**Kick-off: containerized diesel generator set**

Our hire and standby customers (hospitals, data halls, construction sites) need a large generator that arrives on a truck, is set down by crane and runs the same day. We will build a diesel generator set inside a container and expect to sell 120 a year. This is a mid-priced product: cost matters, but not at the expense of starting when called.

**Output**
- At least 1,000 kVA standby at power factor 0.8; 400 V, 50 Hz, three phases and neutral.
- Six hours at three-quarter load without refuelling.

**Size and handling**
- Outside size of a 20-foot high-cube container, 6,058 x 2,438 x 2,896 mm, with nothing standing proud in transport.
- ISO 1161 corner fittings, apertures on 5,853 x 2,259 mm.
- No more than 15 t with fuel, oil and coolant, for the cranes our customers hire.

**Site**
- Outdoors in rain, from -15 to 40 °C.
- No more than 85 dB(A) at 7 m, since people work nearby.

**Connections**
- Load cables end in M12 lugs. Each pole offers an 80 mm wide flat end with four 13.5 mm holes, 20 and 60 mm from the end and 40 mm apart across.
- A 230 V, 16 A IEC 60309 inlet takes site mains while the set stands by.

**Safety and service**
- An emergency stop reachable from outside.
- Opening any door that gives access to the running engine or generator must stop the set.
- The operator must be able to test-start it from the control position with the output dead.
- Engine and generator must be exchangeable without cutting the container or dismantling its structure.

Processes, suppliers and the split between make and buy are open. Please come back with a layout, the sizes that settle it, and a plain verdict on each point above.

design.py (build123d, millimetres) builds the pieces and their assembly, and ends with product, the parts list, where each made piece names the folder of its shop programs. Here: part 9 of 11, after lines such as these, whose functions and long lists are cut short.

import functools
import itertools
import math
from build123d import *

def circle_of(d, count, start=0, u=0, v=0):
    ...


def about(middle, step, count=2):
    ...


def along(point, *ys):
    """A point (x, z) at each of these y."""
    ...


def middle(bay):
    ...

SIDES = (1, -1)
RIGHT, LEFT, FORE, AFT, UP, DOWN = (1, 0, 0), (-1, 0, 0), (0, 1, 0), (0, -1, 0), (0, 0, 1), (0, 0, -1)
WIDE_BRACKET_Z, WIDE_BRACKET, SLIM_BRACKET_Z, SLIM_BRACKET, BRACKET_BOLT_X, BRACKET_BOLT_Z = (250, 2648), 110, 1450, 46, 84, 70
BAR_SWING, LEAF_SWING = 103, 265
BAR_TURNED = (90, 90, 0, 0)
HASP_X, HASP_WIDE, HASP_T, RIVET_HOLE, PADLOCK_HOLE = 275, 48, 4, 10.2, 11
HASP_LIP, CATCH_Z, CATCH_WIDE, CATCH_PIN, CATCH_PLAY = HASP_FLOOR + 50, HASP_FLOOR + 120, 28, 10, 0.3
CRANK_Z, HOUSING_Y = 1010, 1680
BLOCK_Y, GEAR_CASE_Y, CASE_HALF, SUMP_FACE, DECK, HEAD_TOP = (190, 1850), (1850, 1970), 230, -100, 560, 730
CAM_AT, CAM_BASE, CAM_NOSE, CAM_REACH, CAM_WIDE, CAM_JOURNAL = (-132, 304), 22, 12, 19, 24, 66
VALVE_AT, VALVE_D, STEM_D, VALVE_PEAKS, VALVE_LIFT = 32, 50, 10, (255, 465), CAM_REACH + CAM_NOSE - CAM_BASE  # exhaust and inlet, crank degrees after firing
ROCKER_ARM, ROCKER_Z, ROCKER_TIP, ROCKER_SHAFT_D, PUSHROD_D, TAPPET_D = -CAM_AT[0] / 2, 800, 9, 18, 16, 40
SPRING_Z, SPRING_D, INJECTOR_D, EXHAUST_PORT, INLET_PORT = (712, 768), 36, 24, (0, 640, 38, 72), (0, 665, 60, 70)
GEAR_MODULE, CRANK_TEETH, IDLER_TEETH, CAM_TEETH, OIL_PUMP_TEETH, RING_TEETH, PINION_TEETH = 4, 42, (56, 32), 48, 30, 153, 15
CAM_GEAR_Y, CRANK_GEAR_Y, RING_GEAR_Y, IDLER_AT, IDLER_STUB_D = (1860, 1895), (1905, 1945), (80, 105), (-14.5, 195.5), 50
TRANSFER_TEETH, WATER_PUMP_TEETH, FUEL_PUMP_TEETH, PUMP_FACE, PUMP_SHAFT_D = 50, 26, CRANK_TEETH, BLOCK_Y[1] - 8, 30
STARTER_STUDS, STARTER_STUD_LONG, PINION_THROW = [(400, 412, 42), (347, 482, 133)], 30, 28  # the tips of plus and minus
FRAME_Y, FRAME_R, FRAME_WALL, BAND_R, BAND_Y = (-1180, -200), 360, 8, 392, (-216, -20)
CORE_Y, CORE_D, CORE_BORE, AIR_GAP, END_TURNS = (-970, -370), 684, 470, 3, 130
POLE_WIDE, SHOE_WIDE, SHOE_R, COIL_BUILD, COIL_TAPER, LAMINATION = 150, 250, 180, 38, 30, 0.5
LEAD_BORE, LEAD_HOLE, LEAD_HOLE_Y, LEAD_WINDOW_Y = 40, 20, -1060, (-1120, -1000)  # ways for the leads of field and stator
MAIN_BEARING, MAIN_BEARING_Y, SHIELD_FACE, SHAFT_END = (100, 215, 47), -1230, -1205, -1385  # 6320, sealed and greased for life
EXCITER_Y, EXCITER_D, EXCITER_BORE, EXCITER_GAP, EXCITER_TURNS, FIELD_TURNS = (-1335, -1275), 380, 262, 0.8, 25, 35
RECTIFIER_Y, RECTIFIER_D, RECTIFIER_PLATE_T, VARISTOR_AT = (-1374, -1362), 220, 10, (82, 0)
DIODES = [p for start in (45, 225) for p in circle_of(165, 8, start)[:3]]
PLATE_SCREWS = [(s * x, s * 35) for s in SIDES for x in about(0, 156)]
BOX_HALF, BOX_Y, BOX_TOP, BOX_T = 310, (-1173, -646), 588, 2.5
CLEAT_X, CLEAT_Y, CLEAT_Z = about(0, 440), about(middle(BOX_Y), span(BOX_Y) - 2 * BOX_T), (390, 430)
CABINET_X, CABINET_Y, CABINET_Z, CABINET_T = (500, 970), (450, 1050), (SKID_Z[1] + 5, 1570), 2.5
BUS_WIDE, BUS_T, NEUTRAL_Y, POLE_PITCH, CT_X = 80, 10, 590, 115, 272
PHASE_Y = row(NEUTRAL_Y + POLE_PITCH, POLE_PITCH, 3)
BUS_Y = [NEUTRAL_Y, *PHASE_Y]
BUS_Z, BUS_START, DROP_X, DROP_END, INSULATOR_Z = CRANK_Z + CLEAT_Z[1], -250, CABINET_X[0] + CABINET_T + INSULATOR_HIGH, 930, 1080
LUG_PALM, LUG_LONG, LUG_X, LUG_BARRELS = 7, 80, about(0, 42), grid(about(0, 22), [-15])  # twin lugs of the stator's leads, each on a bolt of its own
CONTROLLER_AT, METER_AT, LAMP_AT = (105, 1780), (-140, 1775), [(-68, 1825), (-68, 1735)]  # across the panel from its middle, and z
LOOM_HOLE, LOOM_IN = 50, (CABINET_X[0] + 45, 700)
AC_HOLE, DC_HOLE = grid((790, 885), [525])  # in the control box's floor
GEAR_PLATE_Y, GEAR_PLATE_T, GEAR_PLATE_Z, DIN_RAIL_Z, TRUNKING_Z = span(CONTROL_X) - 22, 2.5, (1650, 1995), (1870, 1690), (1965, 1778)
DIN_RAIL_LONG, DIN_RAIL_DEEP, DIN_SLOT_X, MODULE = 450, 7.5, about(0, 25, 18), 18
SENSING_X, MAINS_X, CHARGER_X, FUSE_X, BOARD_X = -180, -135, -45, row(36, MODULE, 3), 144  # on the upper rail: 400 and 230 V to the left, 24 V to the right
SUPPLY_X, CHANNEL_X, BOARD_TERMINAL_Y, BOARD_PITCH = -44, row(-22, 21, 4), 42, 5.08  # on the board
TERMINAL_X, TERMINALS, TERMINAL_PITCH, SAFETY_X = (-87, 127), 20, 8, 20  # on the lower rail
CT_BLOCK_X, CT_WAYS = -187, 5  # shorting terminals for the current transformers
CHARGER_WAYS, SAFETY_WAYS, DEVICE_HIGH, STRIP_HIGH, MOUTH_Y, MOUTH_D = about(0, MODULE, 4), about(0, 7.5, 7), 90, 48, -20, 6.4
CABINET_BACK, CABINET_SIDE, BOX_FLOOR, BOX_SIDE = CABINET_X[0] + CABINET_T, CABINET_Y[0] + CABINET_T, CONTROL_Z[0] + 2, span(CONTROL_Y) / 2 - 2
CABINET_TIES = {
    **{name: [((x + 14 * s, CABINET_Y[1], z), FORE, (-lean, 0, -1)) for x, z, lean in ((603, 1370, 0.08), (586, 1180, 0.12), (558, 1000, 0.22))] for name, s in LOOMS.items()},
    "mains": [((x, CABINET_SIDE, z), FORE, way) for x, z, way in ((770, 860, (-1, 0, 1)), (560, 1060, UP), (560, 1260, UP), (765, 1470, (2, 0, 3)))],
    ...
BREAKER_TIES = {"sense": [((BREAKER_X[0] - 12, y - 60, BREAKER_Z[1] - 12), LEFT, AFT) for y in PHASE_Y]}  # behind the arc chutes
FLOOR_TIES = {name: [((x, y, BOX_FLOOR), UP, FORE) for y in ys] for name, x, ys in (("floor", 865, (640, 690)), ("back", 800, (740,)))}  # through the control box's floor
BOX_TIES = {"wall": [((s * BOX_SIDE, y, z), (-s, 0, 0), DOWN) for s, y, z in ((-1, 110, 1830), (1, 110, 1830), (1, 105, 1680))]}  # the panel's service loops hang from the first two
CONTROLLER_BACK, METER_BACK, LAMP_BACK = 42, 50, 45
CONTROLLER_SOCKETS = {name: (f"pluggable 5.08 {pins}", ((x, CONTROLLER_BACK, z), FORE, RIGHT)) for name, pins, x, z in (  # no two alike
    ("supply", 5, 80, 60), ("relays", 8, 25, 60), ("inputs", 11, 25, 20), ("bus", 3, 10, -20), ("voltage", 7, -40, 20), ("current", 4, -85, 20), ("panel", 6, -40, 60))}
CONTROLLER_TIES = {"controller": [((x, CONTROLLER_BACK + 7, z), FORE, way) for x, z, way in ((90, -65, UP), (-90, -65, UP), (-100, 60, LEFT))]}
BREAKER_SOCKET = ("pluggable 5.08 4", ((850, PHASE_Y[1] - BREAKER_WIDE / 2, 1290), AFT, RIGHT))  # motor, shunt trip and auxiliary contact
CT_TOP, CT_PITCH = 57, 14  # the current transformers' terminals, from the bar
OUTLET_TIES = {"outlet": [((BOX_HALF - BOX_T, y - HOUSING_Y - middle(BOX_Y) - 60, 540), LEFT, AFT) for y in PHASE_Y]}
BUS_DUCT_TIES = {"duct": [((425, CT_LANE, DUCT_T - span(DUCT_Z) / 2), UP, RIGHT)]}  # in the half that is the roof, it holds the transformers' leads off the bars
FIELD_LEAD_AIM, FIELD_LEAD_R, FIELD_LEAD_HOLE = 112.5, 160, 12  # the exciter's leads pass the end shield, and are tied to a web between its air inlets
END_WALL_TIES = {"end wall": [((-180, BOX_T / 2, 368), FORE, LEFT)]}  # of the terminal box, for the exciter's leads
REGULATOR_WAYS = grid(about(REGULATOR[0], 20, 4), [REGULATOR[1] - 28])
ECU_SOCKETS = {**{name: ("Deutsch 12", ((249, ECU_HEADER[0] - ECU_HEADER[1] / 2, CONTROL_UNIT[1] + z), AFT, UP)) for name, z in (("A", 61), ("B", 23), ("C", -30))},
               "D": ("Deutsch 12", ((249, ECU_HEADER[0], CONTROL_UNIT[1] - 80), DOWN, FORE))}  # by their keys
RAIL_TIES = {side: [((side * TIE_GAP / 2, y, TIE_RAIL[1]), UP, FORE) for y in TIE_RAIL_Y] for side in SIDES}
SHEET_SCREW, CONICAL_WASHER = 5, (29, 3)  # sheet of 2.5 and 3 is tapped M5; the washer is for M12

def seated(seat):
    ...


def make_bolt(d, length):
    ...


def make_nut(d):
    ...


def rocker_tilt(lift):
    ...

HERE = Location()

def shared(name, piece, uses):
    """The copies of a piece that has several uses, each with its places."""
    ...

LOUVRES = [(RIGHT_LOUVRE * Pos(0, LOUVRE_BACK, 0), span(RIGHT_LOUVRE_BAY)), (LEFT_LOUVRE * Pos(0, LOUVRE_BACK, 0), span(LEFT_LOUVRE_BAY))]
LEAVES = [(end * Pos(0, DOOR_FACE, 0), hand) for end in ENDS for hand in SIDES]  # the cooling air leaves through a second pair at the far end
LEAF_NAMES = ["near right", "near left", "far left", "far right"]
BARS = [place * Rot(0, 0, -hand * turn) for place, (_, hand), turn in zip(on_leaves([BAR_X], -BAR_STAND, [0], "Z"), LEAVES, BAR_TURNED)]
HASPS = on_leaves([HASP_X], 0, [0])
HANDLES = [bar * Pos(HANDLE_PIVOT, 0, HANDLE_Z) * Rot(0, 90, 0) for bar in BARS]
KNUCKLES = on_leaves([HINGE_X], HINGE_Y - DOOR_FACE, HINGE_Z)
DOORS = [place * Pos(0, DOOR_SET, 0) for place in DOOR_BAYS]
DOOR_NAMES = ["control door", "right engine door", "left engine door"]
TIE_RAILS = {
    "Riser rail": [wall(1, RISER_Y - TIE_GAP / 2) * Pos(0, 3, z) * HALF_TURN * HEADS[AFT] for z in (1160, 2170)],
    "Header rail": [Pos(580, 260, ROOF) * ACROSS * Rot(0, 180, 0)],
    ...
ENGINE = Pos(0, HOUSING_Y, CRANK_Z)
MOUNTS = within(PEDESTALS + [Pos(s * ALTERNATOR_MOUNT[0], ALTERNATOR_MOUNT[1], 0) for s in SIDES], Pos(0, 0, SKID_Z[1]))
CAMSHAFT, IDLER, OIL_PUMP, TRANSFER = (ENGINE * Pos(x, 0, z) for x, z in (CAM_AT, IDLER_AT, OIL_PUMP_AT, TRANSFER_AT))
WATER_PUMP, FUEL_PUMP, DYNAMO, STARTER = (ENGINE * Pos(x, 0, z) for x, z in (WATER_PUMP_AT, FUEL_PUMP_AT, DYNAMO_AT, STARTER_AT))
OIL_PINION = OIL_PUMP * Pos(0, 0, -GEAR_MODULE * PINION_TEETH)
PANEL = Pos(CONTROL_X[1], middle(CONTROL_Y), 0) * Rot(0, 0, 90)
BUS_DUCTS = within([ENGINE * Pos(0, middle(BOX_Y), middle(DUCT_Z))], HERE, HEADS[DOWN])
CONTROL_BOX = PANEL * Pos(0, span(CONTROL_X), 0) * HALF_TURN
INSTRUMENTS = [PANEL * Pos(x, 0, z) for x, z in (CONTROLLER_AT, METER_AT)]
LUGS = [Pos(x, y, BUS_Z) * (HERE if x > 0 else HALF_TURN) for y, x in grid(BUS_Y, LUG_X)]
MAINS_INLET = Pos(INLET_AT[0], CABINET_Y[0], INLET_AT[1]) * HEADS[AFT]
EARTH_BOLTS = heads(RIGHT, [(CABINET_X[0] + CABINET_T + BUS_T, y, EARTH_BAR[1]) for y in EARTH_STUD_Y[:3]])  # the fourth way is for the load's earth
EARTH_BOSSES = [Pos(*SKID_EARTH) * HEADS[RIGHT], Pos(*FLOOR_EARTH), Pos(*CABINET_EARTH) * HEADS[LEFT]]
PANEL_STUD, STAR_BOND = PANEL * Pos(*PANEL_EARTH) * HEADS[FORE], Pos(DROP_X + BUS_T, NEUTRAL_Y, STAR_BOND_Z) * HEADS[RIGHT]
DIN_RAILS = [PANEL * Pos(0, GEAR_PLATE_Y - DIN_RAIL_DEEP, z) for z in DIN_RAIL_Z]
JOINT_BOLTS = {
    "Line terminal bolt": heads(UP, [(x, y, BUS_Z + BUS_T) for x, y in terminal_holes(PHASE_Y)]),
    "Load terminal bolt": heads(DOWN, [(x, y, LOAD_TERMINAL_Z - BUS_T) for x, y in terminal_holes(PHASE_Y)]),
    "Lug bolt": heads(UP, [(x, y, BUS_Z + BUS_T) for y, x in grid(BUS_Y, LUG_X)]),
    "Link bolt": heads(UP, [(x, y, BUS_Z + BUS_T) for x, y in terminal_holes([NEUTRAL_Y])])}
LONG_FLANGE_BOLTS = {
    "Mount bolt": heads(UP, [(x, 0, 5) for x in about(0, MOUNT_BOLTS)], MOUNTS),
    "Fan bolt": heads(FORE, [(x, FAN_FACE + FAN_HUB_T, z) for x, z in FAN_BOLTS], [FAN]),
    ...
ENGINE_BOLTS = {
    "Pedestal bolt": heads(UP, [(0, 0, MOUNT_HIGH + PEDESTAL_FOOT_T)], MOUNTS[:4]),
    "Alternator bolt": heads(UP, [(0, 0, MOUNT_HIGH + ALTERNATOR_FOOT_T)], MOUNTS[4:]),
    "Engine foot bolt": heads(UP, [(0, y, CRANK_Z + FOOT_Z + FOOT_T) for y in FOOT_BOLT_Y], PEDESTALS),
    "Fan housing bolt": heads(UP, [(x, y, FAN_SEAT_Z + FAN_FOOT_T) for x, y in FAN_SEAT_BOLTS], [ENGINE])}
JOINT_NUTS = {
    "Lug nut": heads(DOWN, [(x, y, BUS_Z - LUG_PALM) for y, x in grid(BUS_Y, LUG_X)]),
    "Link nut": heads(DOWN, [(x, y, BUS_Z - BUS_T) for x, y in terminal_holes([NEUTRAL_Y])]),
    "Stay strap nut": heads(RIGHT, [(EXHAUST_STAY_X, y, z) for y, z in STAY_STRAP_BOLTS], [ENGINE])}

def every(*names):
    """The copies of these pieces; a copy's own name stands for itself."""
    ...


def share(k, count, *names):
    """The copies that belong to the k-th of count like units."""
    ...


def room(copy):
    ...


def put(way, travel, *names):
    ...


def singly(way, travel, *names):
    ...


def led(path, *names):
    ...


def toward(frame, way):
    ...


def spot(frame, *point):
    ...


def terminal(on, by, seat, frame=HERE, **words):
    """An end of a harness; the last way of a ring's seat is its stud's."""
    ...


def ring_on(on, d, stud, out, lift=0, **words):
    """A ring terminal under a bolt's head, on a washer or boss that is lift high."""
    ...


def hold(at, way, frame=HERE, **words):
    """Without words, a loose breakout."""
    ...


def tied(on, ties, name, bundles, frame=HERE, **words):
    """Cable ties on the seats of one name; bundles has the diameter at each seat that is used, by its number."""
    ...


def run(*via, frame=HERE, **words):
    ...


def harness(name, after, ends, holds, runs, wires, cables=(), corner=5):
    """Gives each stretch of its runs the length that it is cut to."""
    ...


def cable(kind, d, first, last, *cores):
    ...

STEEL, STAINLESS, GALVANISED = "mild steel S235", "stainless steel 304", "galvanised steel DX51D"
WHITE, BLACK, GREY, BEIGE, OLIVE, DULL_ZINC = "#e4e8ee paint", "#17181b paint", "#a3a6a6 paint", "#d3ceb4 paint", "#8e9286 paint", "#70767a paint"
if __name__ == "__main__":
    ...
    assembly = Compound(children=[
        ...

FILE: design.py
        *shared("Engine bolt", make_bolt(16, 45), ENGINE_BOLTS),  # Engine bolt
        *shared("Joint nut", make_nut(12), JOINT_NUTS),  # Joint nut
    ])

    def leaf_filling(k):
        """What stands behind a leaf's window, in the order of fitting."""
        layers = [["Leaf cheek"], ["Leaf blade", "Top leaf blade"], ["Inlet mesh"]] if k < 2 else [["Outlet grille"]]
        return [share(k % 2, 2, *names) for names in layers]

    def leaf_extras(k):
        return [["Lap plate-1", "Data plate-1"], [], ["Lap plate-2"], []][k]

    def leaf_joints(k):
        (face, hand), name, turn = LEAVES[k], LEAF_NAMES[k], BAR_TURNED[k]
        free = {} if turn else {f"{n} bar": 90 for n in LEAF_NAMES[k - k % 2:k + 1]}
        first = {f"{LEAF_NAMES[k - 1]} leaf": 90} if hand < 0 else {}
        return [
            {"name": f"{name} leaf", "type": "hinge", "on": "frame", "moves": f"{name} leaf", "at": spot(KNUCKLES[4 * k], 0, 0, 0), "axis": [0, 0, hand],
             "range": [0, LEAF_SWING], "after": {**free, **first}},
            {"name": f"{name} bar", "type": "hinge", "on": f"{name} leaf", "moves": f"{name} bar", "at": spot(BARS[k], 0, 0, SLIM_BRACKET_Z), "axis": [0, 0, -hand],
             "range": [-turn, BAR_SWING - turn]},
            {"name": f"{name} handle", "type": "hinge", "on": f"{name} bar", "moves": f"{name} handle", "at": spot(HANDLES[k], 0, 0, 0), "axis": toward(BARS[k], AFT),
             "range": [0, 184], "holds_by": "hand", "after": {} if turn else {f"{name} bar": 90}},
            {"name": f"{name} catch", "type": "hinge", "on": f"{name} leaf", "moves": f"{name} catch", "at": spot(HASPS[k], 0, -1.5 * HASP_T, CATCH_Z), "axis": toward(face, (0, -hand, 0)),
             "holds_by": "hand"}]

    def leaf_steps(k):
        (face, hand), name = LEAVES[k], LEAF_NAMES[k]
        out, back, lock_side = (toward(face, way) for way in (AFT, FORE, (-hand, 0, 0)))
        own = functools.partial(share, k, 4)
        pins, keepers = own("Hinge pin"), own("Cam keeper")
        return [
            {"group": f"{name} leaf", "steps": [
                put(out, 50, *own("Leaf skin")), *(put(back, 200, *own(*names)) for names in (["Lock stile", "Hinge stile"], ["Leaf rail"])), *(put(back, 200, *layer) for layer in leaf_filling(k)),
                put(out, 80, *own("Hinge blade", "Handle hasp", "Handle catch"), *leaf_extras(k)),
                put(out, 60, *own("Bar saddle")), put(out, 100, *own("Locking bar")), put(out, 80, *own("Wide bracket", "Slim bracket")), put(out, 80, *own("Bracket bolt")),
                put(back, 200, *own("Leaf gasket"))]},
            put(out, 300, f"@{name} leaf"), put(UP, 120, *pins[:2]), put(DOWN, 120, *pins[2:]),
            led([(0, 0, -40), [150 * v for v in out]], keepers[0]), led([(0, 0, 40), [150 * v for v in out]], keepers[1]),
            put(UP, 80, *own("Lock handle")), put(lock_side if BAR_TURNED[k] else out, 50, *own("Handle rivet"))]

    def door_leaf(k):
        return [f"{'Engine' if k else 'Control'} door{layer}-{k or 1}" for layer in ("", " backing", " wool", " back")]

    def door_steps(k):
        out, back, own = toward(DOORS[k], AFT), toward(DOORS[k], FORE), functools.partial(share, k, 3)
        glazing = [put(out, 60, "Window rubber"), put(out, 60, "Window pane")] if k == 0 else []
        return [
            {"group": DOOR_NAMES[k], "steps": [
                *singly(back, 80, *door_leaf(k)), *glazing, put(out, 60, *own("Hinge strap", "Hinge butt", "Latch case")), put(out, 60, *own("Door screw")),
                put(out, 120, *own("Latch lever")), put(back, 60, *own("Latch release"))]},
            put(out, 200, f"@{DOOR_NAMES[k]}"), led([(0, 0, -60), [100 * v for v in out]], *own("Latch strike")), put(out, 80, *own("Frame screw"))]

    def louvre_steps(k, hand):
        out, back = toward(LOUVRES[k][0], AFT), toward(LOUVRES[k][0], FORE)
        return [
            {"group": f"{hand} louvre", "steps": [
                put(out, 50, f"{hand} louvre frame"), put(back, 50, *share(k, 2, "Louvre cheek")), put(back, 200, f"{hand} louvre blade"), put(back, 50, f"{hand} louvre mesh"),
                put(out, 50, f"{hand} slot cover"), put(out, 50, *share(k, 2, "Cover fastener"))]},
            put(out, 250, f"@{hand} louvre"), put(out, 60, *share(k, 2, "Louvre bolt"))]

    SPRING_NAMES = ["Valve springs", "Open inlet springs", "Open exhaust springs"]

    # The engine's dry mass of 3,235 kg, in kg a copy
    ENGINE_PARTS = {
        "Engine block": 910, "Cylinder head": 44, "Rocker cover": 7, "Sump": 85, "Flywheel housing": 169, "Blanking plug": 0.003, "Timing cap": 0.02, "Crank seal": 0.12,
        "Gear case": 110, "Crankshaft": 370, "Flywheel": 215, "Crank pulley": 85, "Connecting rod": 13, "Piston": 9,
        "Inlet manifold": 69, "Exhaust manifold": 90, "Oil cooler": 70, "Turbocharger": 27, "Compressor housing": 11, "Turbo rotor": 4,
        "Exhaust elbow": 17, "Rear exhaust elbow": 17, "Air duct": 1.5, "Air cleaner": 6, "Cleaner cover": 3, "Cleaner element": 5, "Cleaner clip": 0.01, "Cleaner bracket": 16,
        "Starter": 24, "Starter pinion": 1.5, "Starter armature": 5.5, "Starter plunger": 0.5, "Charge pipes": 38,
        "Charging alternator": 7, "Charging rotor": 5, "Water pump": 16, "Water pump impeller": 4, "Thermostat housing": 22, "Oil filters": 20, "Fuel filters": 11,
        "Fuel injection": 37, "Fuel pump shaft": 8, "Engine control unit": 3, "Crank gear": 2, "Idler gear": 17, "Transfer gear": 10, "Camshaft": 33,
        "Pushrod": 1, "Rocker": 0.3, "Valve pair": 0.7, **dict.fromkeys(SPRING_NAMES, 0.3), "Oil pump": 3, "Oil pump wheel": 4, "Oil pump pinion": 0.8,
        "Sender": 0.1, "Speed pickup": 0.1, "Jacket heater": 3}
    ENGINE_STUFF = {name: stuff for stuff, names in {  # material and finish of what isn't grey cast iron
        ("alloy steel 42CrMo4", "steel"): ("Crankshaft", "Connecting rod", "Crank gear", "Idler gear", "Transfer gear", "Camshaft", "Pushrod", "Valve pair", "Oil pump wheel",
                                           "Oil pump pinion", "Turbo rotor", "Fuel injection", "Fuel pump shaft", "Water pump impeller", "Charging rotor", "Starter pinion",
                                           "Starter armature", "Starter plunger"),
        ("cast iron", "steel"): ("Flywheel",), ("cast iron", "#5a5450 paint"): ("Exhaust manifold",), ("cast iron", "#c2b4ac paint"): ("Turbocharger",),
        ("spring steel", "blackened steel"): SPRING_NAMES, ("steel C45", "blackened steel"): ("Rocker",), (STAINLESS, "stainless steel"): ("Speed pickup", "Cleaner clip"),
        (STEEL, GREY): ("Exhaust elbow", "Rear exhaust elbow", "Charge pipes"), ("card", "#e8d9a8 paint"): ("Cleaner element",),
        (STEEL, BLACK): ("Cleaner bracket",), ("brass C360", "brass"): ("Sender",),
        ("aluminium A356", "aluminium"): ("Piston", "Engine control unit", "Charging alternator"), ("aluminium A356", GREY): ("Compressor housing", "Inlet manifold"),
        ("rubber EPDM", "black rubber"): ("Air duct",), ("rubber FKM", "brown rubber"): ("Crank seal",), ("PP", "black plastic"): ("Air cleaner", "Cleaner cover"),
        ("PP", "red plastic"): ("Blanking plug", "Timing cap")}.items() for name in names}
    GEAR_TRAIN = [  # joint, its driver, where its gear lies, the two copies, and their teeth
        ("idler", "crank", spot(IDLER, 0, middle(CRANK_GEAR_Y), 0), ["Idler gear-1", "Crank gear-1"], IDLER_TEETH[0], CRANK_TEETH),
        ("camshaft", "idler", spot(CAMSHAFT, 0, middle(BLOCK_Y), 0), ["Camshaft-1", "Idler gear-1"], CAM_TEETH, IDLER_TEETH[1]),
        ("transfer", "idler", spot(TRANSFER, 0, middle(CRANK_GEAR_Y), 0), ["Transfer gear-1", "Idler gear-1"], TRANSFER_TEETH, IDLER_TEETH[0]),
        ("water pump", "transfer", spot(WATER_PUMP, 0, PUMP_FACE - 20, 0), ["Water pump impeller-1", "Transfer gear-1"], WATER_PUMP_TEETH, TRANSFER_TEETH),
        ("fuel pump", "transfer", spot(FUEL_PUMP, 0, PUMP_FACE - 20, 0), ["Fuel pump shaft-1", "Transfer gear-1"], FUEL_PUMP_TEETH, TRANSFER_TEETH),
        ("oil pump", "crank", spot(OIL_PUMP, 0, middle(CAM_GEAR_Y), 0), ["Oil pump wheel-1", "Crank gear-1"], OIL_PUMP_TEETH, CRANK_TEETH),
        ("oil pinion", "oil pump", spot(OIL_PINION, 0, middle(CAM_GEAR_Y), 0), ["Oil pump pinion-1", "Oil pump wheel-1"], PINION_TEETH, PINION_TEETH)]

    def valve_joints(k, line, lift):
        travel, tilt = [-lift, VALVE_LIFT - lift], [round(rocker_tilt(end) - rocker_tilt(lift), 3) for end in (0, VALVE_LIFT)]
        return [{"name": f"{name} {k}", "type": kind, "on": "frame", "moves": f"{name} {k}", "at": spot(line, x, 0, z), "axis": axis, "range": ends} for name, kind, x, z, axis, ends in (
            ("pushrod", "slide", CAM_AT[0], DECK, UP, travel), ("rocker", "hinge", -ROCKER_ARM, ROCKER_Z, FORE, tilt), ("valves", "slide", 0, SPRING_Z[0], DOWN, travel))]

    ROTOR_PARTS = ["Rotor shaft", "Hub key", "Rotor core", "Pole coil", "Coupling hub", "Coupling disc", "Hub bolt", "Flywheel bolt", "Shaft fan", "Shaft fan key", "Main bearing inner",
                   "Damper plate", "Damper bar", "Coil wedge", "Bearing circlip", "Exciter rotor", "Exciter armature", "Rectifier disc", "Disc circlip", "Rectifier plate", "Plate screw", "Diode", "Varistor"]

    RAIL_DEVICES = ["Miniature breaker", "Mains breaker", "Sensing breaker", "Board carrier", "Battery charger", "Terminal strip", "Safety relay", "Shorting block"]
    HOSES, HOSE_BANDS = every("Charge hose", "Return hose", "Water hose"), every("Charge clip", "Return clip", "Water clip")

    def wound(*names, how="wound"):
        return [{"put": [copy], "in_place": how} for copy in every(*names)]

    def through_windows(name, points, back):
        """Coupling bolts are passed in through the nearest side window of the adaptor."""
        steps = []
        for copy, (x, z) in zip(every(name), points):
            u, v = min([p for p in circle_of(2 * math.hypot(x, z), 6, 30) if abs(p[0]) > 1], key=lambda p: math.dist(p, (x, z)))
            steps.append(led([(0, -back, 0), (0.9 * u - x, 0, 0.9 * v - z), (0.7 * u, 0, 0.7 * v)], copy))
        return steps

    def under_bars(name, drop):
        """Lugs and nuts go down in front of the middle of the last bar, and along under the others."""
        return [led([(0, 0, -drop), (0, BUS_Y[-1] + 66 - middle(room(copy)[1]), 0), (-middle(room(copy)[0]), 0, 0), (0, 0, 300)], copy) for copy in every(name)]

    def running(degrees):
        return {"crank": degrees, "turbo 1": 3 * degrees, "turbo 2": 3 * degrees}

    def cranking(degrees):
        return {**running(degrees), "starter": -degrees * RING_TEETH / PINION_TEETH}

    def lead(d, finish, start, end, *points, body="frame", frame=HERE):
        """A cable or hose that leaves its first point along start and reaches its last along end."""
        ways = [start, *([b - a for a, b in zip(p, q)] for p, q in zip(points, points[2:])), end]
        return {"d": d, "finish": finish, "through": [[body, spot(frame, *p), [round(v / math.hypot(*way), 3) for v in way]] for p, way in zip(points, ways)]}

    def routed(d, finish, *corners, frame=HERE):
        """A cable or hose that is clipped along straight runs, with bends of four diameters' radius where the runs allow it."""
        points = [Vector(*spot(frame, *p)) for p in corners]
        legs = [b - a for a, b in zip(points, points[1:])]
        rooms = [leg.length / (1 if k in (0, len(legs) - 1) else 2) - 1 for k, leg in enumerate(legs)]
        knots = [(points[0], legs[0])]
        for here, a, b, *room_for in zip(points[1:], legs, legs[1:], rooms, rooms[1:]):
            reach = min(4 * d * math.tan(math.radians(a.get_angle(b) / 2)), *room_for)
            knots += [(here - a.normalized() * reach, a), (here + b.normalized() * reach, b)]
        return {"d": d, "finish": finish, "through": [["frame", *([round(v, 3) for v in vector] for vector in (p, way.normalized()))] for p, way in [*knots, (points[-1], legs[-1])]]}

    PHASES = list(zip(("L1", "L2", "L3"), ("brown", "black", "grey")))
    on_engine, in_box = functools.partial(run, frame=ENGINE), functools.partial(run, frame=PANEL)

    def polar(r, aim, y):
        """A point of the alternator."""
        return along(circle_of(2 * r, 1, aim)[0], y)[0]

    def stator_leads():
        """Each of the winding's four paths has a lead to its phase's bar and one to the star bar; two share a lug."""
        roots = [(138, -1074), (140, -1028), (82, -1068), (28, -1068)]
        ways = [[(162, -1084, 372)], [(162, -1022, 350), (150, -990, 402)], [(82, -1068, 372), (90, -965, 372), (178, -915, 362), (172, -860, 415)],
                [(28, -1068, 380), (62, -860, 376), (178, -800, 362), (172, -745, 415)]]  # the longer two are dressed down on the frame, clear of the other phases' bars
        for k, ((net, _), (u, v), way) in enumerate(zip([("N", "blue"), *PHASES], roots, ways)):
            for n, (s, hand) in enumerate(((-1, "left"), (1, "right"))):
                lug, place = every("Stator lug")[2 * k + n], LUGS[2 * k + n]
                ends = {"winding": terminal("Stator winding-1", "lead", ((s * u, v, math.sqrt(312 ** 2 - u ** 2)), UP, (s, 0, 0) if k > 1 else FORE), ENGINE, pitch=19),
                        "lug": terminal(every("Lug bolt")[2 * k + n], "ring M12", ((LUG_LONG, 0, LUG_BARRELS[0][1]), RIGHT, DOWN), place, drawn=lug, mm2=150,
                                        pins={str(pin): spot(place, LUG_LONG, s * y, z) for pin, (y, z) in enumerate(LUG_BARRELS, 1)})}
                yield harness(f"Stator {net} {hand}", "Lug nut", ends, {}, [on_engine("winding", *((s * x, y, z) for x, y, z in way), "lug", **{"dressed": True} if k > 1 else {})],
                              [(net, f"winding.{pin}", f"lug.{pin}", "150 mm2 silicone black", 397) for pin in (1, 2)], corner=16)

    def rotor_leads():
        """Armature to diodes, varistor across the plates, and the plates through the shaft to the four pole coils in series. Resin holds them against the spin."""
        plate, coil_end, level = RECTIFIER_Y[0] - RECTIFIER_PLATE_T, CORE_Y[0] - 8 - COIL_BUILD, SHOE_R - 30
        for k, (x, z) in enumerate(DIODES):
            aim = math.degrees(math.atan2(z, x))
            ends = {"armature": terminal("Exciter armature-1", "lead", (polar(116, aim, EXCITER_Y[0] - EXCITER_TURNS), AFT, RIGHT), ENGINE),
                    "diode": terminal(f"Diode-{k + 1}", "solder", (polar(math.hypot(x, z) + 2, aim, plate - 22), polar(1, aim, 0), FORE), ENGINE)}
            yield harness(f"Armature lead {k + 1}", "Diode", ends, {}, [on_engine("armature", polar(115, aim, plate), "diode")],
                          [(f"EXCITER_{'UVW'[k % 3]}", "armature.1", "diode.1", "10 mm2 silicone yellow", 40)])
        field_ends, field_runs, field_wires = {}, [], []
        for s, net, colour, coil, aim in zip(SIDES, ("FIELD+", "FIELD-"), ("red", "black"), (1, 2), (80, 10)):
            x, z = PLATE_SCREWS[1][0], s * PLATE_SCREWS[1][1]
            near, far = (f"Plate screw-{PLATE_SCREWS.index((u, z)) + 1}" for u in (x, -x))
            ends = {"varistor": terminal("Varistor-1", "lead", ((VARISTOR_AT[0], RECTIFIER_Y[0] - 15, 9 * s), AFT, RIGHT), ENGINE),
                    "plate": terminal(near, "ring M5", ((x, plate, z), RIGHT, AFT), ENGINE)}
            yield harness(f"Varistor {net}", "Varistor", ends, {}, [on_engine("varistor", (92, plate - 18, 13 * s), (102, plate - 9, 26 * s), "plate")],
                          [(net, "varistor.1", "plate.1", f"1.5 mm2 PTFE {colour}", 0)])
            field_ends |= {f"{colour} plate": terminal(far, "ring M5", ((-x, plate, z), (x, 0, -z), AFT), ENGINE, mm2=16),
                           f"coil {coil}": terminal(f"Pole coil-{coil}", "solder", (polar(level, aim, coil_end), AFT, RIGHT), ENGINE)}
            field_runs += [on_engine(f"{colour} plate", (-45, plate - 18, 20 * s), (-20, plate - 28, 9 * s), "mouth"), on_engine("hole", polar(level - 25, aim + 15 - 15 * s, coil_end - 36), f"coil {coil}")]
            field_wires += [(net, f"{colour} plate.1", f"coil {coil}.1", f"16 mm2 silicone {colour}", 69)]
        potted = {"mouth": hold((12, SHAFT_END + 10, 0), FORE, ENGINE, by="glue", on="Rotor shaft-1"), "hole": hold((0, LEAD_HOLE_Y + 2, 52), UP, ENGINE, by="glue", on="Rotor shaft-1")}
        yield harness("Field leads", "Plate screw", field_ends, potted, [*field_runs, on_engine("mouth", (0, LEAD_HOLE_Y - 40, -10), (0, LEAD_HOLE_Y, 20), "hole")], field_wires)
        for k, (first, last) in enumerate(((1, 4), (4, 3), (3, 2)), 1):
            ends = {name: terminal(f"Pole coil-{coil}", "solder", (polar(level, 90 * k + aim, coil_end), AFT, RIGHT), ENGINE) for name, coil, aim in (("out", first, 22), ("in", last, 68))}
            yield harness(f"Pole link {k}", "Coil wedge", ends, {}, [on_engine("out", polar(level - 12, 90 * k + 45, coil_end - 42), "in")],
                          [(f"POLE_{k}", "out.1", "in.1", "16 mm2 silicone red", 69)])

    def regulator_leads():
        """Supply and sensing from a phase and the star point, and the pair that feeds the exciter's field."""
        aim, mouths = FIELD_LEAD_AIM, [(x, BOX_Y[1] - 28, z) for x, z in REGULATOR_WAYS]
        ends = {"exciter": terminal("Exciter field-1", "lead", (polar(FIELD_LEAD_R, aim, EXCITER_Y[1] + FIELD_TURNS), FORE, RIGHT), ENGINE, pitch=3.5),
                "regulator": terminal("Voltage regulator-1", "ferrule", (mouths[1], AFT, RIGHT), ENGINE, pitch=20),
                "input": terminal("Voltage regulator-1", "ferrule", (mouths[3], AFT, RIGHT), ENGINE),
                **{name: ring_on(every("Lug bolt")[k], 12, JOINT_BOLTS["Lug bolt"][k], LEFT, CONICAL_WASHER[1]) for name, k in (("star", 0), ("phase", 6))}}
        holds = {"web": hold(polar(245, aim, FRAME_Y[0] - 5), polar(1, aim, 0), ENGINE, tie="End shield-1", after="@end shield"),
                 **tied("Terminal box end-1", END_WALL_TIES, "end wall", [7], ENGINE * Pos(0, BOX_Y[0] + BOX_T / 2, 0), after="@end shield"),
                 **{f"cleat {k}": hold((CLEAT_X[0] - 24.5, y - HOUSING_Y - POLE_PITCH / 2, CLEAT_Z[0] + 10), FORE, ENGINE, tie="Bus cleat-1") for k, y in enumerate(PHASE_Y[::2], 1)}}
        sleeved = functools.partial(on_engine, cover="sleeve")
        runs = [sleeved("exciter", polar(FIELD_LEAD_R, aim, FRAME_Y[0] - 12), polar(185, aim, FRAME_Y[0] + 12), "web"),
                sleeved("web", polar(268, aim, FRAME_Y[0] - 4), polar(300, aim, -1110), (-105, -1108, 368), (-145, -1166, 368), "end wall 1",
                        (-256, -1166, 368), (-256, -1100, 400), (-245, -1060, 400), "cleat 1", dressed=True),
                sleeved("cleat 1", "cleat 2", (-272, -770, 425), (-255, -750, 475), (-205, -725, 484), "regulator"),
                sleeved("star", (-150, -1110, 446), (-262, -1110, 452), (-282, -1085, 420), "cleat 1"), sleeved("phase", (-100, -742, 460), "input")]
        yield harness("Regulator", "Lug nut", ends, holds, runs, [
            ("F+", "regulator.1", "exciter.1", "1.5 mm2 silicone red", 5.6), ("F-", "regulator.2", "exciter.2", "1.5 mm2 silicone black", 5.6),
            ("N", "regulator.3", "star.1", "2.5 mm2 silicone blue", 6), ("L3", "input.1", "phase.1", "2.5 mm2 silicone grey", 6)])

    def earth_leads():
        """Star point to earth bar, earth bar to skid, skid to container; straps across the mounts earth the alternator, and the engine with it."""
        def bond(name, after, first, last, size, *points, net="PE", **words):
            return harness(name, after, {"a": first, "b": last}, {}, [run("a", *points, "b", **words)], [(net, "a.1", "b.1", f"{size} mm2 flex green-yellow", 0)])

        star, _, skid = every("Earth lead bolt")
        yield bond("Star bond", "Star bond bolt", ring_on(every("Star bond bolt")[0], 10, STAR_BOND, (0.15, -1, -1), mm2=120), ring_on(star, 10, EARTH_BOLTS[0], (0, -1, 1), mm2=120), 120,
                   (598, 510, 1060), (562, 525, 950), net="N>PE")
        yield bond("Skid bond", "Cabinet bolt", ring_on(skid, 10, EARTH_BOLTS[2], DOWN, mm2=120), ring_on("Earth boss-3", 12, EARTH_BOSSES[2], AFT, 12), 120, (560, 785, 690), (650, 780, 550), (790, 810, 525))
        yield bond("Container bond", "Skid bolt", ring_on("Earth boss-1", 12, EARTH_BOSSES[0], DOWN, 12), ring_on("Earth boss-2", 12, EARTH_BOSSES[1], AFT, 12), 120, (930, 910, 300), (1030, 910, 215))
        for k, (s, hand) in enumerate(zip(SIDES, ("Right", "Left"))):
            foot = ring_on(every("Alternator bolt")[k], 16, ENGINE_BOLTS["Alternator bolt"][k], (s, 0, 0))
            base = ring_on(every("Mount bolt")[9 + k], 12, LONG_FLANGE_BOLTS["Mount bolt"][9 + k], (s, 0, 0))
            yield bond(f"{hand} mount strap", "Alternator bolt", foot, base, 50, (100 * s, 10, 88), (150 * s, 15, 48), frame=MOUNTS[4 + k], cover="yellow sleeve")

    DEVICES = {  # in the control box: copy, rail, x of its ways, height
        "sensing": ("Sensing breaker-1", 0, about(SENSING_X, MODULE, 3), DEVICE_HIGH), "RCBO": ("Mains breaker-1", 0, about(MAINS_X, MODULE), DEVICE_HIGH),
        "charger": ("Battery charger-1", 0, [CHARGER_X + x for x in CHARGER_WAYS], DEVICE_HIGH), "safety": ("Safety relay-1", 1, [SAFETY_X + x for x in SAFETY_WAYS], DEVICE_HIGH),
        "shorting": ("Shorting block-1", 1, about(CT_BLOCK_X, TERMINAL_PITCH, CT_WAYS), STRIP_HIGH),
        **{f"F{k}": (f"Miniature breaker-{k}", 0, [x], DEVICE_HIGH) for k, x in enumerate(FUSE_X, 1)},
        **{f"X{k}": (f"Terminal strip-{k}", 1, about(x, TERMINAL_PITCH, TERMINALS), STRIP_HIGH) for k, x in enumerate(TERMINAL_X, 1)}}
    LANE = GEAR_PLATE_Y - DIN_RAIL_DEEP + MOUTH_Y

    def ways_of(device, side, *ways):
        """Ferrules in some ways of a device, at its top (side 1) or its foot."""
        copy, rail, xs, high = DEVICES[device]
        pins = {str(k): spot(DIN_RAILS[rail], xs[k - 1], MOUTH_Y, side * high / 2) for k in ways}
        return terminal(copy, "ferrule", ((middle((xs[min(ways) - 1], xs[max(ways) - 1])), MOUTH_Y, side * high / 2), (0, 0, side), RIGHT), DIN_RAILS[rail], pins=pins)

    def trunked(wires, side, onward="tee", turn=DIN_RAIL_LONG / 2 + 32, lane=LANE):
        """The part of a harness that lies in the trunking. Each wire enters by the slot nearest its terminal; the trunk leaves at the left or right end, for the hold named."""
        slots, renamed, ends, holds, runs = ({}, {}), {}, {}, {}, []
        for pin in dict.fromkeys(pin for wire in wires for pin in wire[1:3]):
            name, way = pin.split(".")
            device, _, face = name.partition(" ")
            if face in ("top", "foot"):
                _, rail, xs, _ = DEVICES[device]
                up, x = face == "top", xs[int(way) - 1]
            elif name[0] == "J":
                rail, up, x = 0, int(name[1:]) % 2, BOARD_X + (SUPPLY_X, *CHANNEL_X)[(int(name[1:]) - 1) // 2]
            else:
                continue
            slots[rail or not up].setdefault(round(x / MODULE), {}).setdefault((name, 1 if up else -1), {})[int(way)] = x
        for level, z in enumerate(TRUNKING_Z):
            trunk = []
            for slot, groups in sorted(slots[level].items())[::side]:
                corner, fork, stubs = (slot * MODULE, lane, z), f"{('upper', 'lower')[level]} slot {slot + 12}", []
                for (name, up), ways in groups.items():
                    device = name.split()[0]
                    label = f"{name} {min(ways)}" if device in DEVICES else name
                    ends[label] = ways_of(device, up, *sorted(ways)) if device in DEVICES else terminal(
                        "Relay board-1", "ferrule", ((ways[1], MOUTH_Y, up * (BOARD_TERMINAL_Y + 5)), (0, 0, up), RIGHT), DIN_RAILS[0], board="Relay board-1", ref=name)
                    renamed |= {f"{name}.{way}": f"{label}.{way}" for way in ways}
                    stubs.append((label, (slot * MODULE, LANE, z - 18 * up)))
                if trunk or len(stubs) > 1:
                    holds[fork] = hold(corner, RIGHT, PANEL)
                    runs += [in_box(*way, fork, dressed=True) for way in (*stubs, trunk) if way]
                trunk = [fork] if fork in holds else [*stubs[0], corner]
            if trunk:
                runs[-1]["in"] = f"Trunking-{level + 1}"  # the fullest stretch
                runs.append(in_box(*trunk, (side * turn, lane, z), onward, dressed=True))
        return ends, holds, runs, [(net, renamed.get(a, a), renamed.get(b, b), *rest) for net, a, b, *rest in wires]

    def controller_plugs(*names):
        return {name: terminal("Controller-1", *CONTROLLER_SOCKETS[name], INSTRUMENTS[0]) for name in names}

    def panel_wiring():
        """Mains and measuring circuits keep to the left of the trunking, and 24 V to the right. Each has a service loop to the controller, so that the panel comes off plugged."""
        def fanned(tie, *names):
            return [run(tie, (x, y + 32, z - 20), name, frame=INSTRUMENTS[0]) for name in names for x, y, z in [CONTROLLER_SOCKETS[name][1][0]]]

        def round_end(s, wall):
            x = s * (DIN_RAIL_LONG / 2 + 32)
            return {"tee": hold((x, LANE, 1890), UP, PANEL)}, [in_box("tee", (x + 8 * s, 155, 1880), wall, cover="spiral")]

        ends, holds, runs, wires = trunked([
            *((f"V_{net}", f"sensing top.{k}", f"voltage.{2 * k - 1}", f"1.5 mm2 600 V {colour}", 0.1) for k, (net, colour) in enumerate(PHASES, 1)),
            ("N", "X1 top.1", "voltage.7", "1.5 mm2 600 V blue", 0.1),
            *((f"CT_{net}", f"shorting top.{k}", f"current.{k}", f"2.5 mm2 {colour}", 4) for k, (net, colour) in enumerate([*PHASES, ("COMMON", "white")], 1)),
            ("CT_COMMON>PE", "shorting top.5", "X1 top.3", "2.5 mm2 green-yellow", 0),
            ("MAINS_L", "X1 top.5", "RCBO foot.2", "2.5 mm2 brown", 14), ("MAINS_N", "X1 top.4", "RCBO foot.1", "2.5 mm2 blue", 14),
            ("AUX_L", "RCBO top.2", "X1 top.8", "2.5 mm2 brown", 13), ("AUX_N", "RCBO top.1", "X1 top.7", "2.5 mm2 blue", 13),
            ("AUX_L", "RCBO top.2", "charger top.1", "2.5 mm2 brown", 0.7), ("AUX_N", "RCBO top.1", "charger top.2", "2.5 mm2 blue", 0.7),
            ("PE", "X1 top.6", "charger top.3", "2.5 mm2 green-yellow", 0), ("PE", "X1 top.2", "stud.1", "2.5 mm2 green-yellow", 0)], -1)
        tee, links = round_end(-1, "wall 2")
        yield harness("Panel AC", "Rail screw", ends | controller_plugs("voltage", "current") | {"stud": ring_on("Panel earth stud-1", 6, PANEL_STUD, FORE, 6)},
                      holds | tee | tied("Control box-1", BOX_TIES, "wall", {2: 13}, CONTROL_BOX) | tied("Controller-1", CONTROLLER_TIES, "controller", {2: 13}, INSTRUMENTS[0]),
                      [*runs, *links, in_box("wall 2", (-235, 105, 1700), (-130, 85, 1640), (-20, 60, 1640), "controller 2", cover="spiral"), *fanned("controller 2", "voltage", "current"),
                       in_box("wall 2", (-255, 80, 1760), (-150, 50, 1710), (-100, 25, 1665), (-150, 12, 1640), "stud")], wires)

        signals = [("CLOSED", "X1 top.20"), ("CONTROL_DOOR", "X1 top.12"), ("COMMON", "X1 top.13"), ("SENSOR", "X1 top.14"), ("COOLANT", "X1 top.15"), ("COMMON", "X1 top.16"),
                   ("FUEL", "X2 top.14"), ("COMMON", "X2 top.15"), ("WATER", "X2 top.16"), ("COMMON", "X2 top.17"), ("STOPPED", "safety top.7")]
        loads = [("START", "X2 top.8", "X1 top.11", 4), ("PUMP", "X2 top.9", "X2 top.10", 3), ("RUN", "X2 top.11", "X2 top.12", 6), ("CLOSE", "X1 top.17", "X1 top.18", 3)]
        ends, holds, runs, wires = trunked([
            *(("BATTERY", f"X2 top.{k}", f"F{k} foot.1", "6 mm2 silicone red", amps) for k, amps in enumerate((3, 13, 5), 1)),
            ("CONTROL", "F1 top.1", "supply.2", "2.5 mm2 red", 2), ("CONTROL", "F1 top.1", "safety top.5", "2.5 mm2 red", 1), ("+24V", "F2 top.1", "J1.1", "2.5 mm2 red", 13),
            ("CHARGE", "F3 top.1", "charger foot.1", "2.5 mm2 red", 5), ("CHARGE", "F3 top.1", "safety top.1", "2.5 mm2 red", 0.1),
            *(("GND", f"X2 top.{k}", pin, "2.5 mm2 black", amps) for k, (pin, amps) in enumerate((("J1.2", 11), ("supply.1", 0.5), ("charger foot.2", 5), ("safety top.2", 0.1)), 4)),
            ("LOOP", "J2.1", "safety top.3", "0.75 mm2 yellow", 0.1), ("COILS", "J2.2", "safety top.4", "0.75 mm2 yellow", 0.1),
            ("TRIP", "safety top.6", "X1 top.19", "2.5 mm2 violet", 1), ("TRIP", "supply.5", "X1 top.19", "2.5 mm2 violet", 1),
            ("LAMP", "supply.3", "X1 top.10", "1.5 mm2 orange", 1.5), ("EXCITE", "supply.4", "X2 top.13", "0.75 mm2 orange", 0.2),
            *(wire for k, (net, out, back, amps) in enumerate(loads, 1) for wire in (
                (net, f"J{2 * k + 1}.1", out, "1.5 mm2 orange", amps), ("GND", f"J{2 * k + 1}.2", back, "1.5 mm2 black", amps if k > 1 else 1.5),
                (f"{net}_COIL", f"J{2 * k + 2}.1", f"relays.{2 * k - 1}", "0.75 mm2 white", 0.03), ("COILS", f"J{2 * k + 2}.2", f"relays.{2 * k}", "0.75 mm2 yellow", 0.03))),
            *((net, pin, f"inputs.{k}", f"0.75 mm2 {'pink' if net == 'COMMON' else 'grey'}", 0.02) for k, (net, pin) in enumerate(signals, 1)),
            *((net, f"X2 top.{17 + k}", f"bus.{k}", f"0.5 mm2 {c}", 0.02) for k, (net, c) in enumerate((("CAN_H", "yellow"), ("CAN_L", "green"), ("SCREEN", "black")), 1))], 1)
        tee, links = round_end(1, "wall 1")
        plugs = controller_plugs("supply", "relays", "inputs", "bus")
        yield harness("Panel 24 V", "Rail screw", ends | plugs,
                      holds | tee | tied("Control box-1", BOX_TIES, "wall", {1: 18}, CONTROL_BOX) | tied("Controller-1", CONTROLLER_TIES, "controller", {1: 18}, INSTRUMENTS[0]),
                      [*runs, *links, in_box("wall 1", (268, 125, 1690), (240, 95, 1620), (205, 65, 1650), "controller 1", cover="spiral"), *fanned("controller 1", *plugs)], wires)

        shown = {"run lamp": ("Panel lamp-1", LAMP_AT[0], LAMP_BACK), "fault lamp": ("Panel lamp-2", LAMP_AT[1], LAMP_BACK), "gauge": ("Fuel gauge-1", METER_AT, METER_BACK)}
        yield harness("Instruments", "Gauge clip",
                      controller_plugs("panel") | {name: terminal(copy, "ferrule", ((x, y, z), FORE, RIGHT), PANEL, pitch=TERMINAL_PITCH) for name, (copy, (x, z), y) in shown.items()},
                      tied("Controller-1", CONTROLLER_TIES, "controller", {3: 7}, INSTRUMENTS[0]),
                      [run("panel", (-58, 72, 60), "controller 3", frame=INSTRUMENTS[0]), *(in_box("controller 3", (x + 20, y + 27, z + 10), name) for name, (_, (x, z), y) in shown.items())],
                      [wire for k, name in enumerate(shown, 1) for wire in ((name.upper().replace(" ", "_"), f"panel.{2 * k - 1}", f"{name}.1", "0.75 mm2 grey", 0.02),
                                                                            ("GND", f"panel.{2 * k}", f"{name}.2", "0.75 mm2 black", 0.02))])

    INLINE = (845, CABINET_Y[1] + 10, 640)  # the plug pair at which set and container part
    CONTAINER_PINS = [  # net, wire and amps
        ("LAMP", "1.5 mm2 orange", 1.5), ("GND", "1.5 mm2 black", 1.5), ("CONTROL_DOOR", "0.75 mm2 grey", 0.02), ("COMMON", "0.75 mm2 pink", 0.02),
        ("SENSOR", "0.75 mm2 red", 0.02), ("COOLANT", "0.75 mm2 grey", 0.02), ("COMMON", "0.75 mm2 pink", 0.02),
        ("STOP_OUT", "0.75 mm2 yellow", 0.05), ("STOP_BACK", "0.75 mm2 yellow", 0.05), ("DOORS_OUT", "0.75 mm2 silicone white", 0.05), ("DOORS_BACK", "0.75 mm2 silicone white", 0.05)]

    def cabinet_wiring():
        """Up to the control box: the bars' voltage, the current transformers and the mains by one grommet, the container's tail and the breaker's wires by the other."""
        def through(hole, u, v):
            return [(hole[0] + u, hole[1] + v, z) for z in (CABINET_Z[1] - 8, BOX_FLOOR + 8)]

        wall_ties = functools.partial(tied, "Cabinet body-1", CABINET_TIES)
        ends, holds, runs, wires = trunked([*((net, f"{net}.1", f"sensing foot.{k}", f"2.5 mm2 silicone {colour}", 0.1) for k, (net, colour) in enumerate(PHASES, 1)),
                                            ("N", "N.1", "X1.1", "2.5 mm2 silicone blue", 0.1)], -1, "wall 3", BOX_SIDE - 4.5, LANE - 20)
        rings = {net: ring_on(every("Line terminal bolt")[4 * k + 1], 12, JOINT_BOLTS["Line terminal bolt"][4 * k + 1], (-1, -1, 0), CONICAL_WASHER[1]) for k, (net, _) in enumerate(PHASES)}
        ends |= {"N": ring_on(every("Link bolt")[1], 12, JOINT_BOLTS["Link bolt"][1], (1, -1, 0), CONICAL_WASHER[1]), "X1": ways_of("X1", -1, 1)}
        holds |= tied("Control box-1", BOX_TIES, "wall", {3: 9}, CONTROL_BOX)
        ends, holds = ({name: node | {"after": "@breaker"} if "on" in node or "tie" in node else node for name, node in nodes.items()} for nodes in (ends, holds))
        sleeved = functools.partial(run, cover="sleeve")
        yield harness("Voltage sensing", "Line terminal bolt", ends | rings,  # it goes on the breaker at the bench, and is threaded up when that stands in the cabinet
                      holds | tied("Breaker-1", BREAKER_TIES, "sense", (9, 8.5, 4.5)) | {"join": hold((700, 555, 1500), (3, -2, 0)), "part": hold((AC_HOLE[0] + 9, AC_HOLE[1] - 9, 1600), UP)},
                      [*runs, *(sleeved(net, (630, y - 12, 1470), f"sense {k}") for k, ((net, _), y) in enumerate(zip(PHASES, PHASE_Y), 1)),
                       sleeved("sense 3", "sense 2", "sense 1", "join", (782, 520, 1528), "part", "wall 3"), sleeved("N", "join"), in_box("part", (-210, 170, 1628), "X1")], wires)

        ends = {f"CT{k}": terminal(f"Current transformer-{k}", "ferrule", ((CT_X, y, BUS_Z + CT_TOP), UP, RIGHT), pitch=CT_PITCH, after="@breaker") for k, y in enumerate(PHASE_Y, 1)}
        yield harness("Current transformers", "Cabinet bolt", ends | {"shorting": ways_of("shorting", -1, *range(1, CT_WAYS + 1))},
                      tied("Terminal box outlet-1", OUTLET_TIES, "outlet", (11.5, 9, 7.3), ENGINE * Pos(0, middle(BOX_Y), 0)) | wall_ties("current", [11.5])
                      | tied("Bus duct-2", BUS_DUCT_TIES, "duct", [11.5], BUS_DUCTS[1]),
                      [*(run(name, f"outlet {k}") for k, name in enumerate(ends, 1)), run("outlet 3", "outlet 2", "outlet 1"),
                       sleeved("outlet 1", (298, 622, 1550), (268, 588, 1516), (345, 585, 1512), (395, 585, 1557), "duct 1", dressed=True),
                       sleeved("duct 1", (520, 575, 1535), (605, 485, 1522), "current 1"),
                       sleeved("current 1", (730, 459, 1520), (781, 516, 1525), *through(AC_HOLE, -9, -9), (772, 560, 1620), "shorting", dressed=True)],
                      [*((f"CT_{net}", f"CT{k}.1", f"shorting.{k}", f"2.5 mm2 {colour}", 4) for k, (net, colour) in enumerate(PHASES, 1)),
                       *(("CT_COMMON", f"CT{k}.2", f"shorting.{way}", "2.5 mm2 white", 4) for k, way in enumerate((4, 5, 5), 1))])  # ways 4 and 5 are bridged

        pins = {name: spot(MAINS_INLET, *p, -28) for name, p in zip(("PE", "L", "N"), circle_of(17.5, 3, -90))}
        yield harness("Mains", "Rail screw", {"inlet": terminal("Mains inlet-1", "ferrule", ((0, 0, -28), DOWN, RIGHT), MAINS_INLET, pins=pins),
                                              "earth": ring_on(every("Earth lead bolt")[1], 10, EARTH_BOLTS[1], (0.4, -1, -1)), "X1": ways_of("X1", -1, 2, 3, 4, 5)},
                      wall_ties("mains", (8.5, 13, 13, 13)) | wall_ties("earth", (5, 5)),
                      [run("inlet", (840, 525, 785), (805, 490, 825), "mains 1", (620, CABINET_SIDE + 5, 965), "mains 2", "mains 3", "mains 4", (788, 478, 1525), (AC_HOLE[0] + 8, AC_HOLE[1] + 6, BOX_FLOOR), "X1"),
                       run("earth", "earth 1", "earth 2", "mains 2")],
                      [("PE", "earth.1", "X1.2", "6 mm2 green-yellow", 0)],
                      [cable("3x2.5 cable", 8.5, "inlet", "X1", ("PE", "PE", 3, "green-yellow", 0), ("MAINS_N", "N", 4, "blue", 14), ("MAINS_L", "L", 5, "brown", 14))])

        pins = [f"X1 container.{k}" for k in range(10, 17)] + [f"safety.{k}" for k in range(1, 5)]
        yield harness("Cabinet 24 V", "Rail screw",
                      {"container": terminal("Cabinet body-1", "Deutsch 12", (INLINE, LEFT, UP), mates="Container.set"), "breaker": terminal("Breaker-1", *BREAKER_SOCKET, after="@breaker"),
                       "X1 container": ways_of("X1", -1, *range(10, 17)), "X1 breaker": ways_of("X1", -1, *range(17, 21)), "safety": ways_of("safety", -1, *range(1, 5))},
                      wall_ties("tail", [conduit(13)] * 6) | wall_ties("breaker", [8]) | tied("Control box-1", FLOOR_TIES, "floor", (12, 12)) | {"join": hold((*DC_HOLE, 1530), UP)},
                      [run("container", "tail 1", (660, 1110, 628), (600, 1165, 645), (LOOM_IN[0] + 3, 1085, 693), (LOOM_IN[0], 1020, LOOM_IN[1]), "tail 2", "tail 3", (570, 485, 745), "tail 4", (620, 478, 965),
                           "tail 5", "tail 6", "join", cover="conduit 13"),
                       sleeved("breaker", (885, 500, 1300), "breaker 1", "join"), run("join", (DC_HOLE[0], DC_HOLE[1] + 4, 1590), (875, 575, 1612), "floor 1", "floor 2", cover="spiral"),
                       run("floor 2", (840, 730, 1590), (780, 702, 1615), "X1 container"), run("floor 2", (840, 745, 1590), (780, 743, 1615), "X1 breaker"), run("floor 2", (840, 765, 1585), (785, 775, 1600), "safety")],
                      [*((net, f"container.{k}", pin, kind, amps) for k, ((net, kind, amps), pin) in enumerate(zip(CONTAINER_PINS, pins), 1)),
                       *((net, f"breaker.{k}", f"X1 breaker.{16 + k}", kind, amps) for k, (net, kind, amps) in enumerate(
                           (("CLOSE", "1.5 mm2 orange", 3), ("GND", "2.5 mm2 black", 3), ("TRIP", "2.5 mm2 violet", 1), ("CLOSED", "0.75 mm2 grey", 0.02)), 1))])

    def conduit(bore):
        """The outside of a corrugated conduit."""
        return 1.3 * bore + 1

    def on_block(ties, name, bundles):
        return tied("Engine block-1", ties, name, bundles, ENGINE)

    def on_tie_rail(name, use, k, side, bundles):
        return tied(every(use)[k], {name: RAIL_TIES[side]}, name, bundles, TIE_RAILS[use][k])

    def ecu_plug(key):
        return terminal("Engine control unit-1", *ECU_SOCKETS[key], ENGINE, keyed=f"key {key}")

    def starter_ring(pole, out, place=0):
        x, y, z = STARTER_STUDS[pole]
        return terminal("Starter-1", "ring M12", ((x, y - STARTER_STUD_LONG + place, z), out, FORE), ENGINE)

    def stud_ring(on, d, seat, out, frame=ENGINE, **words):
        return ring_on(on, d, frame * seated(seat).location, out, d, **words)
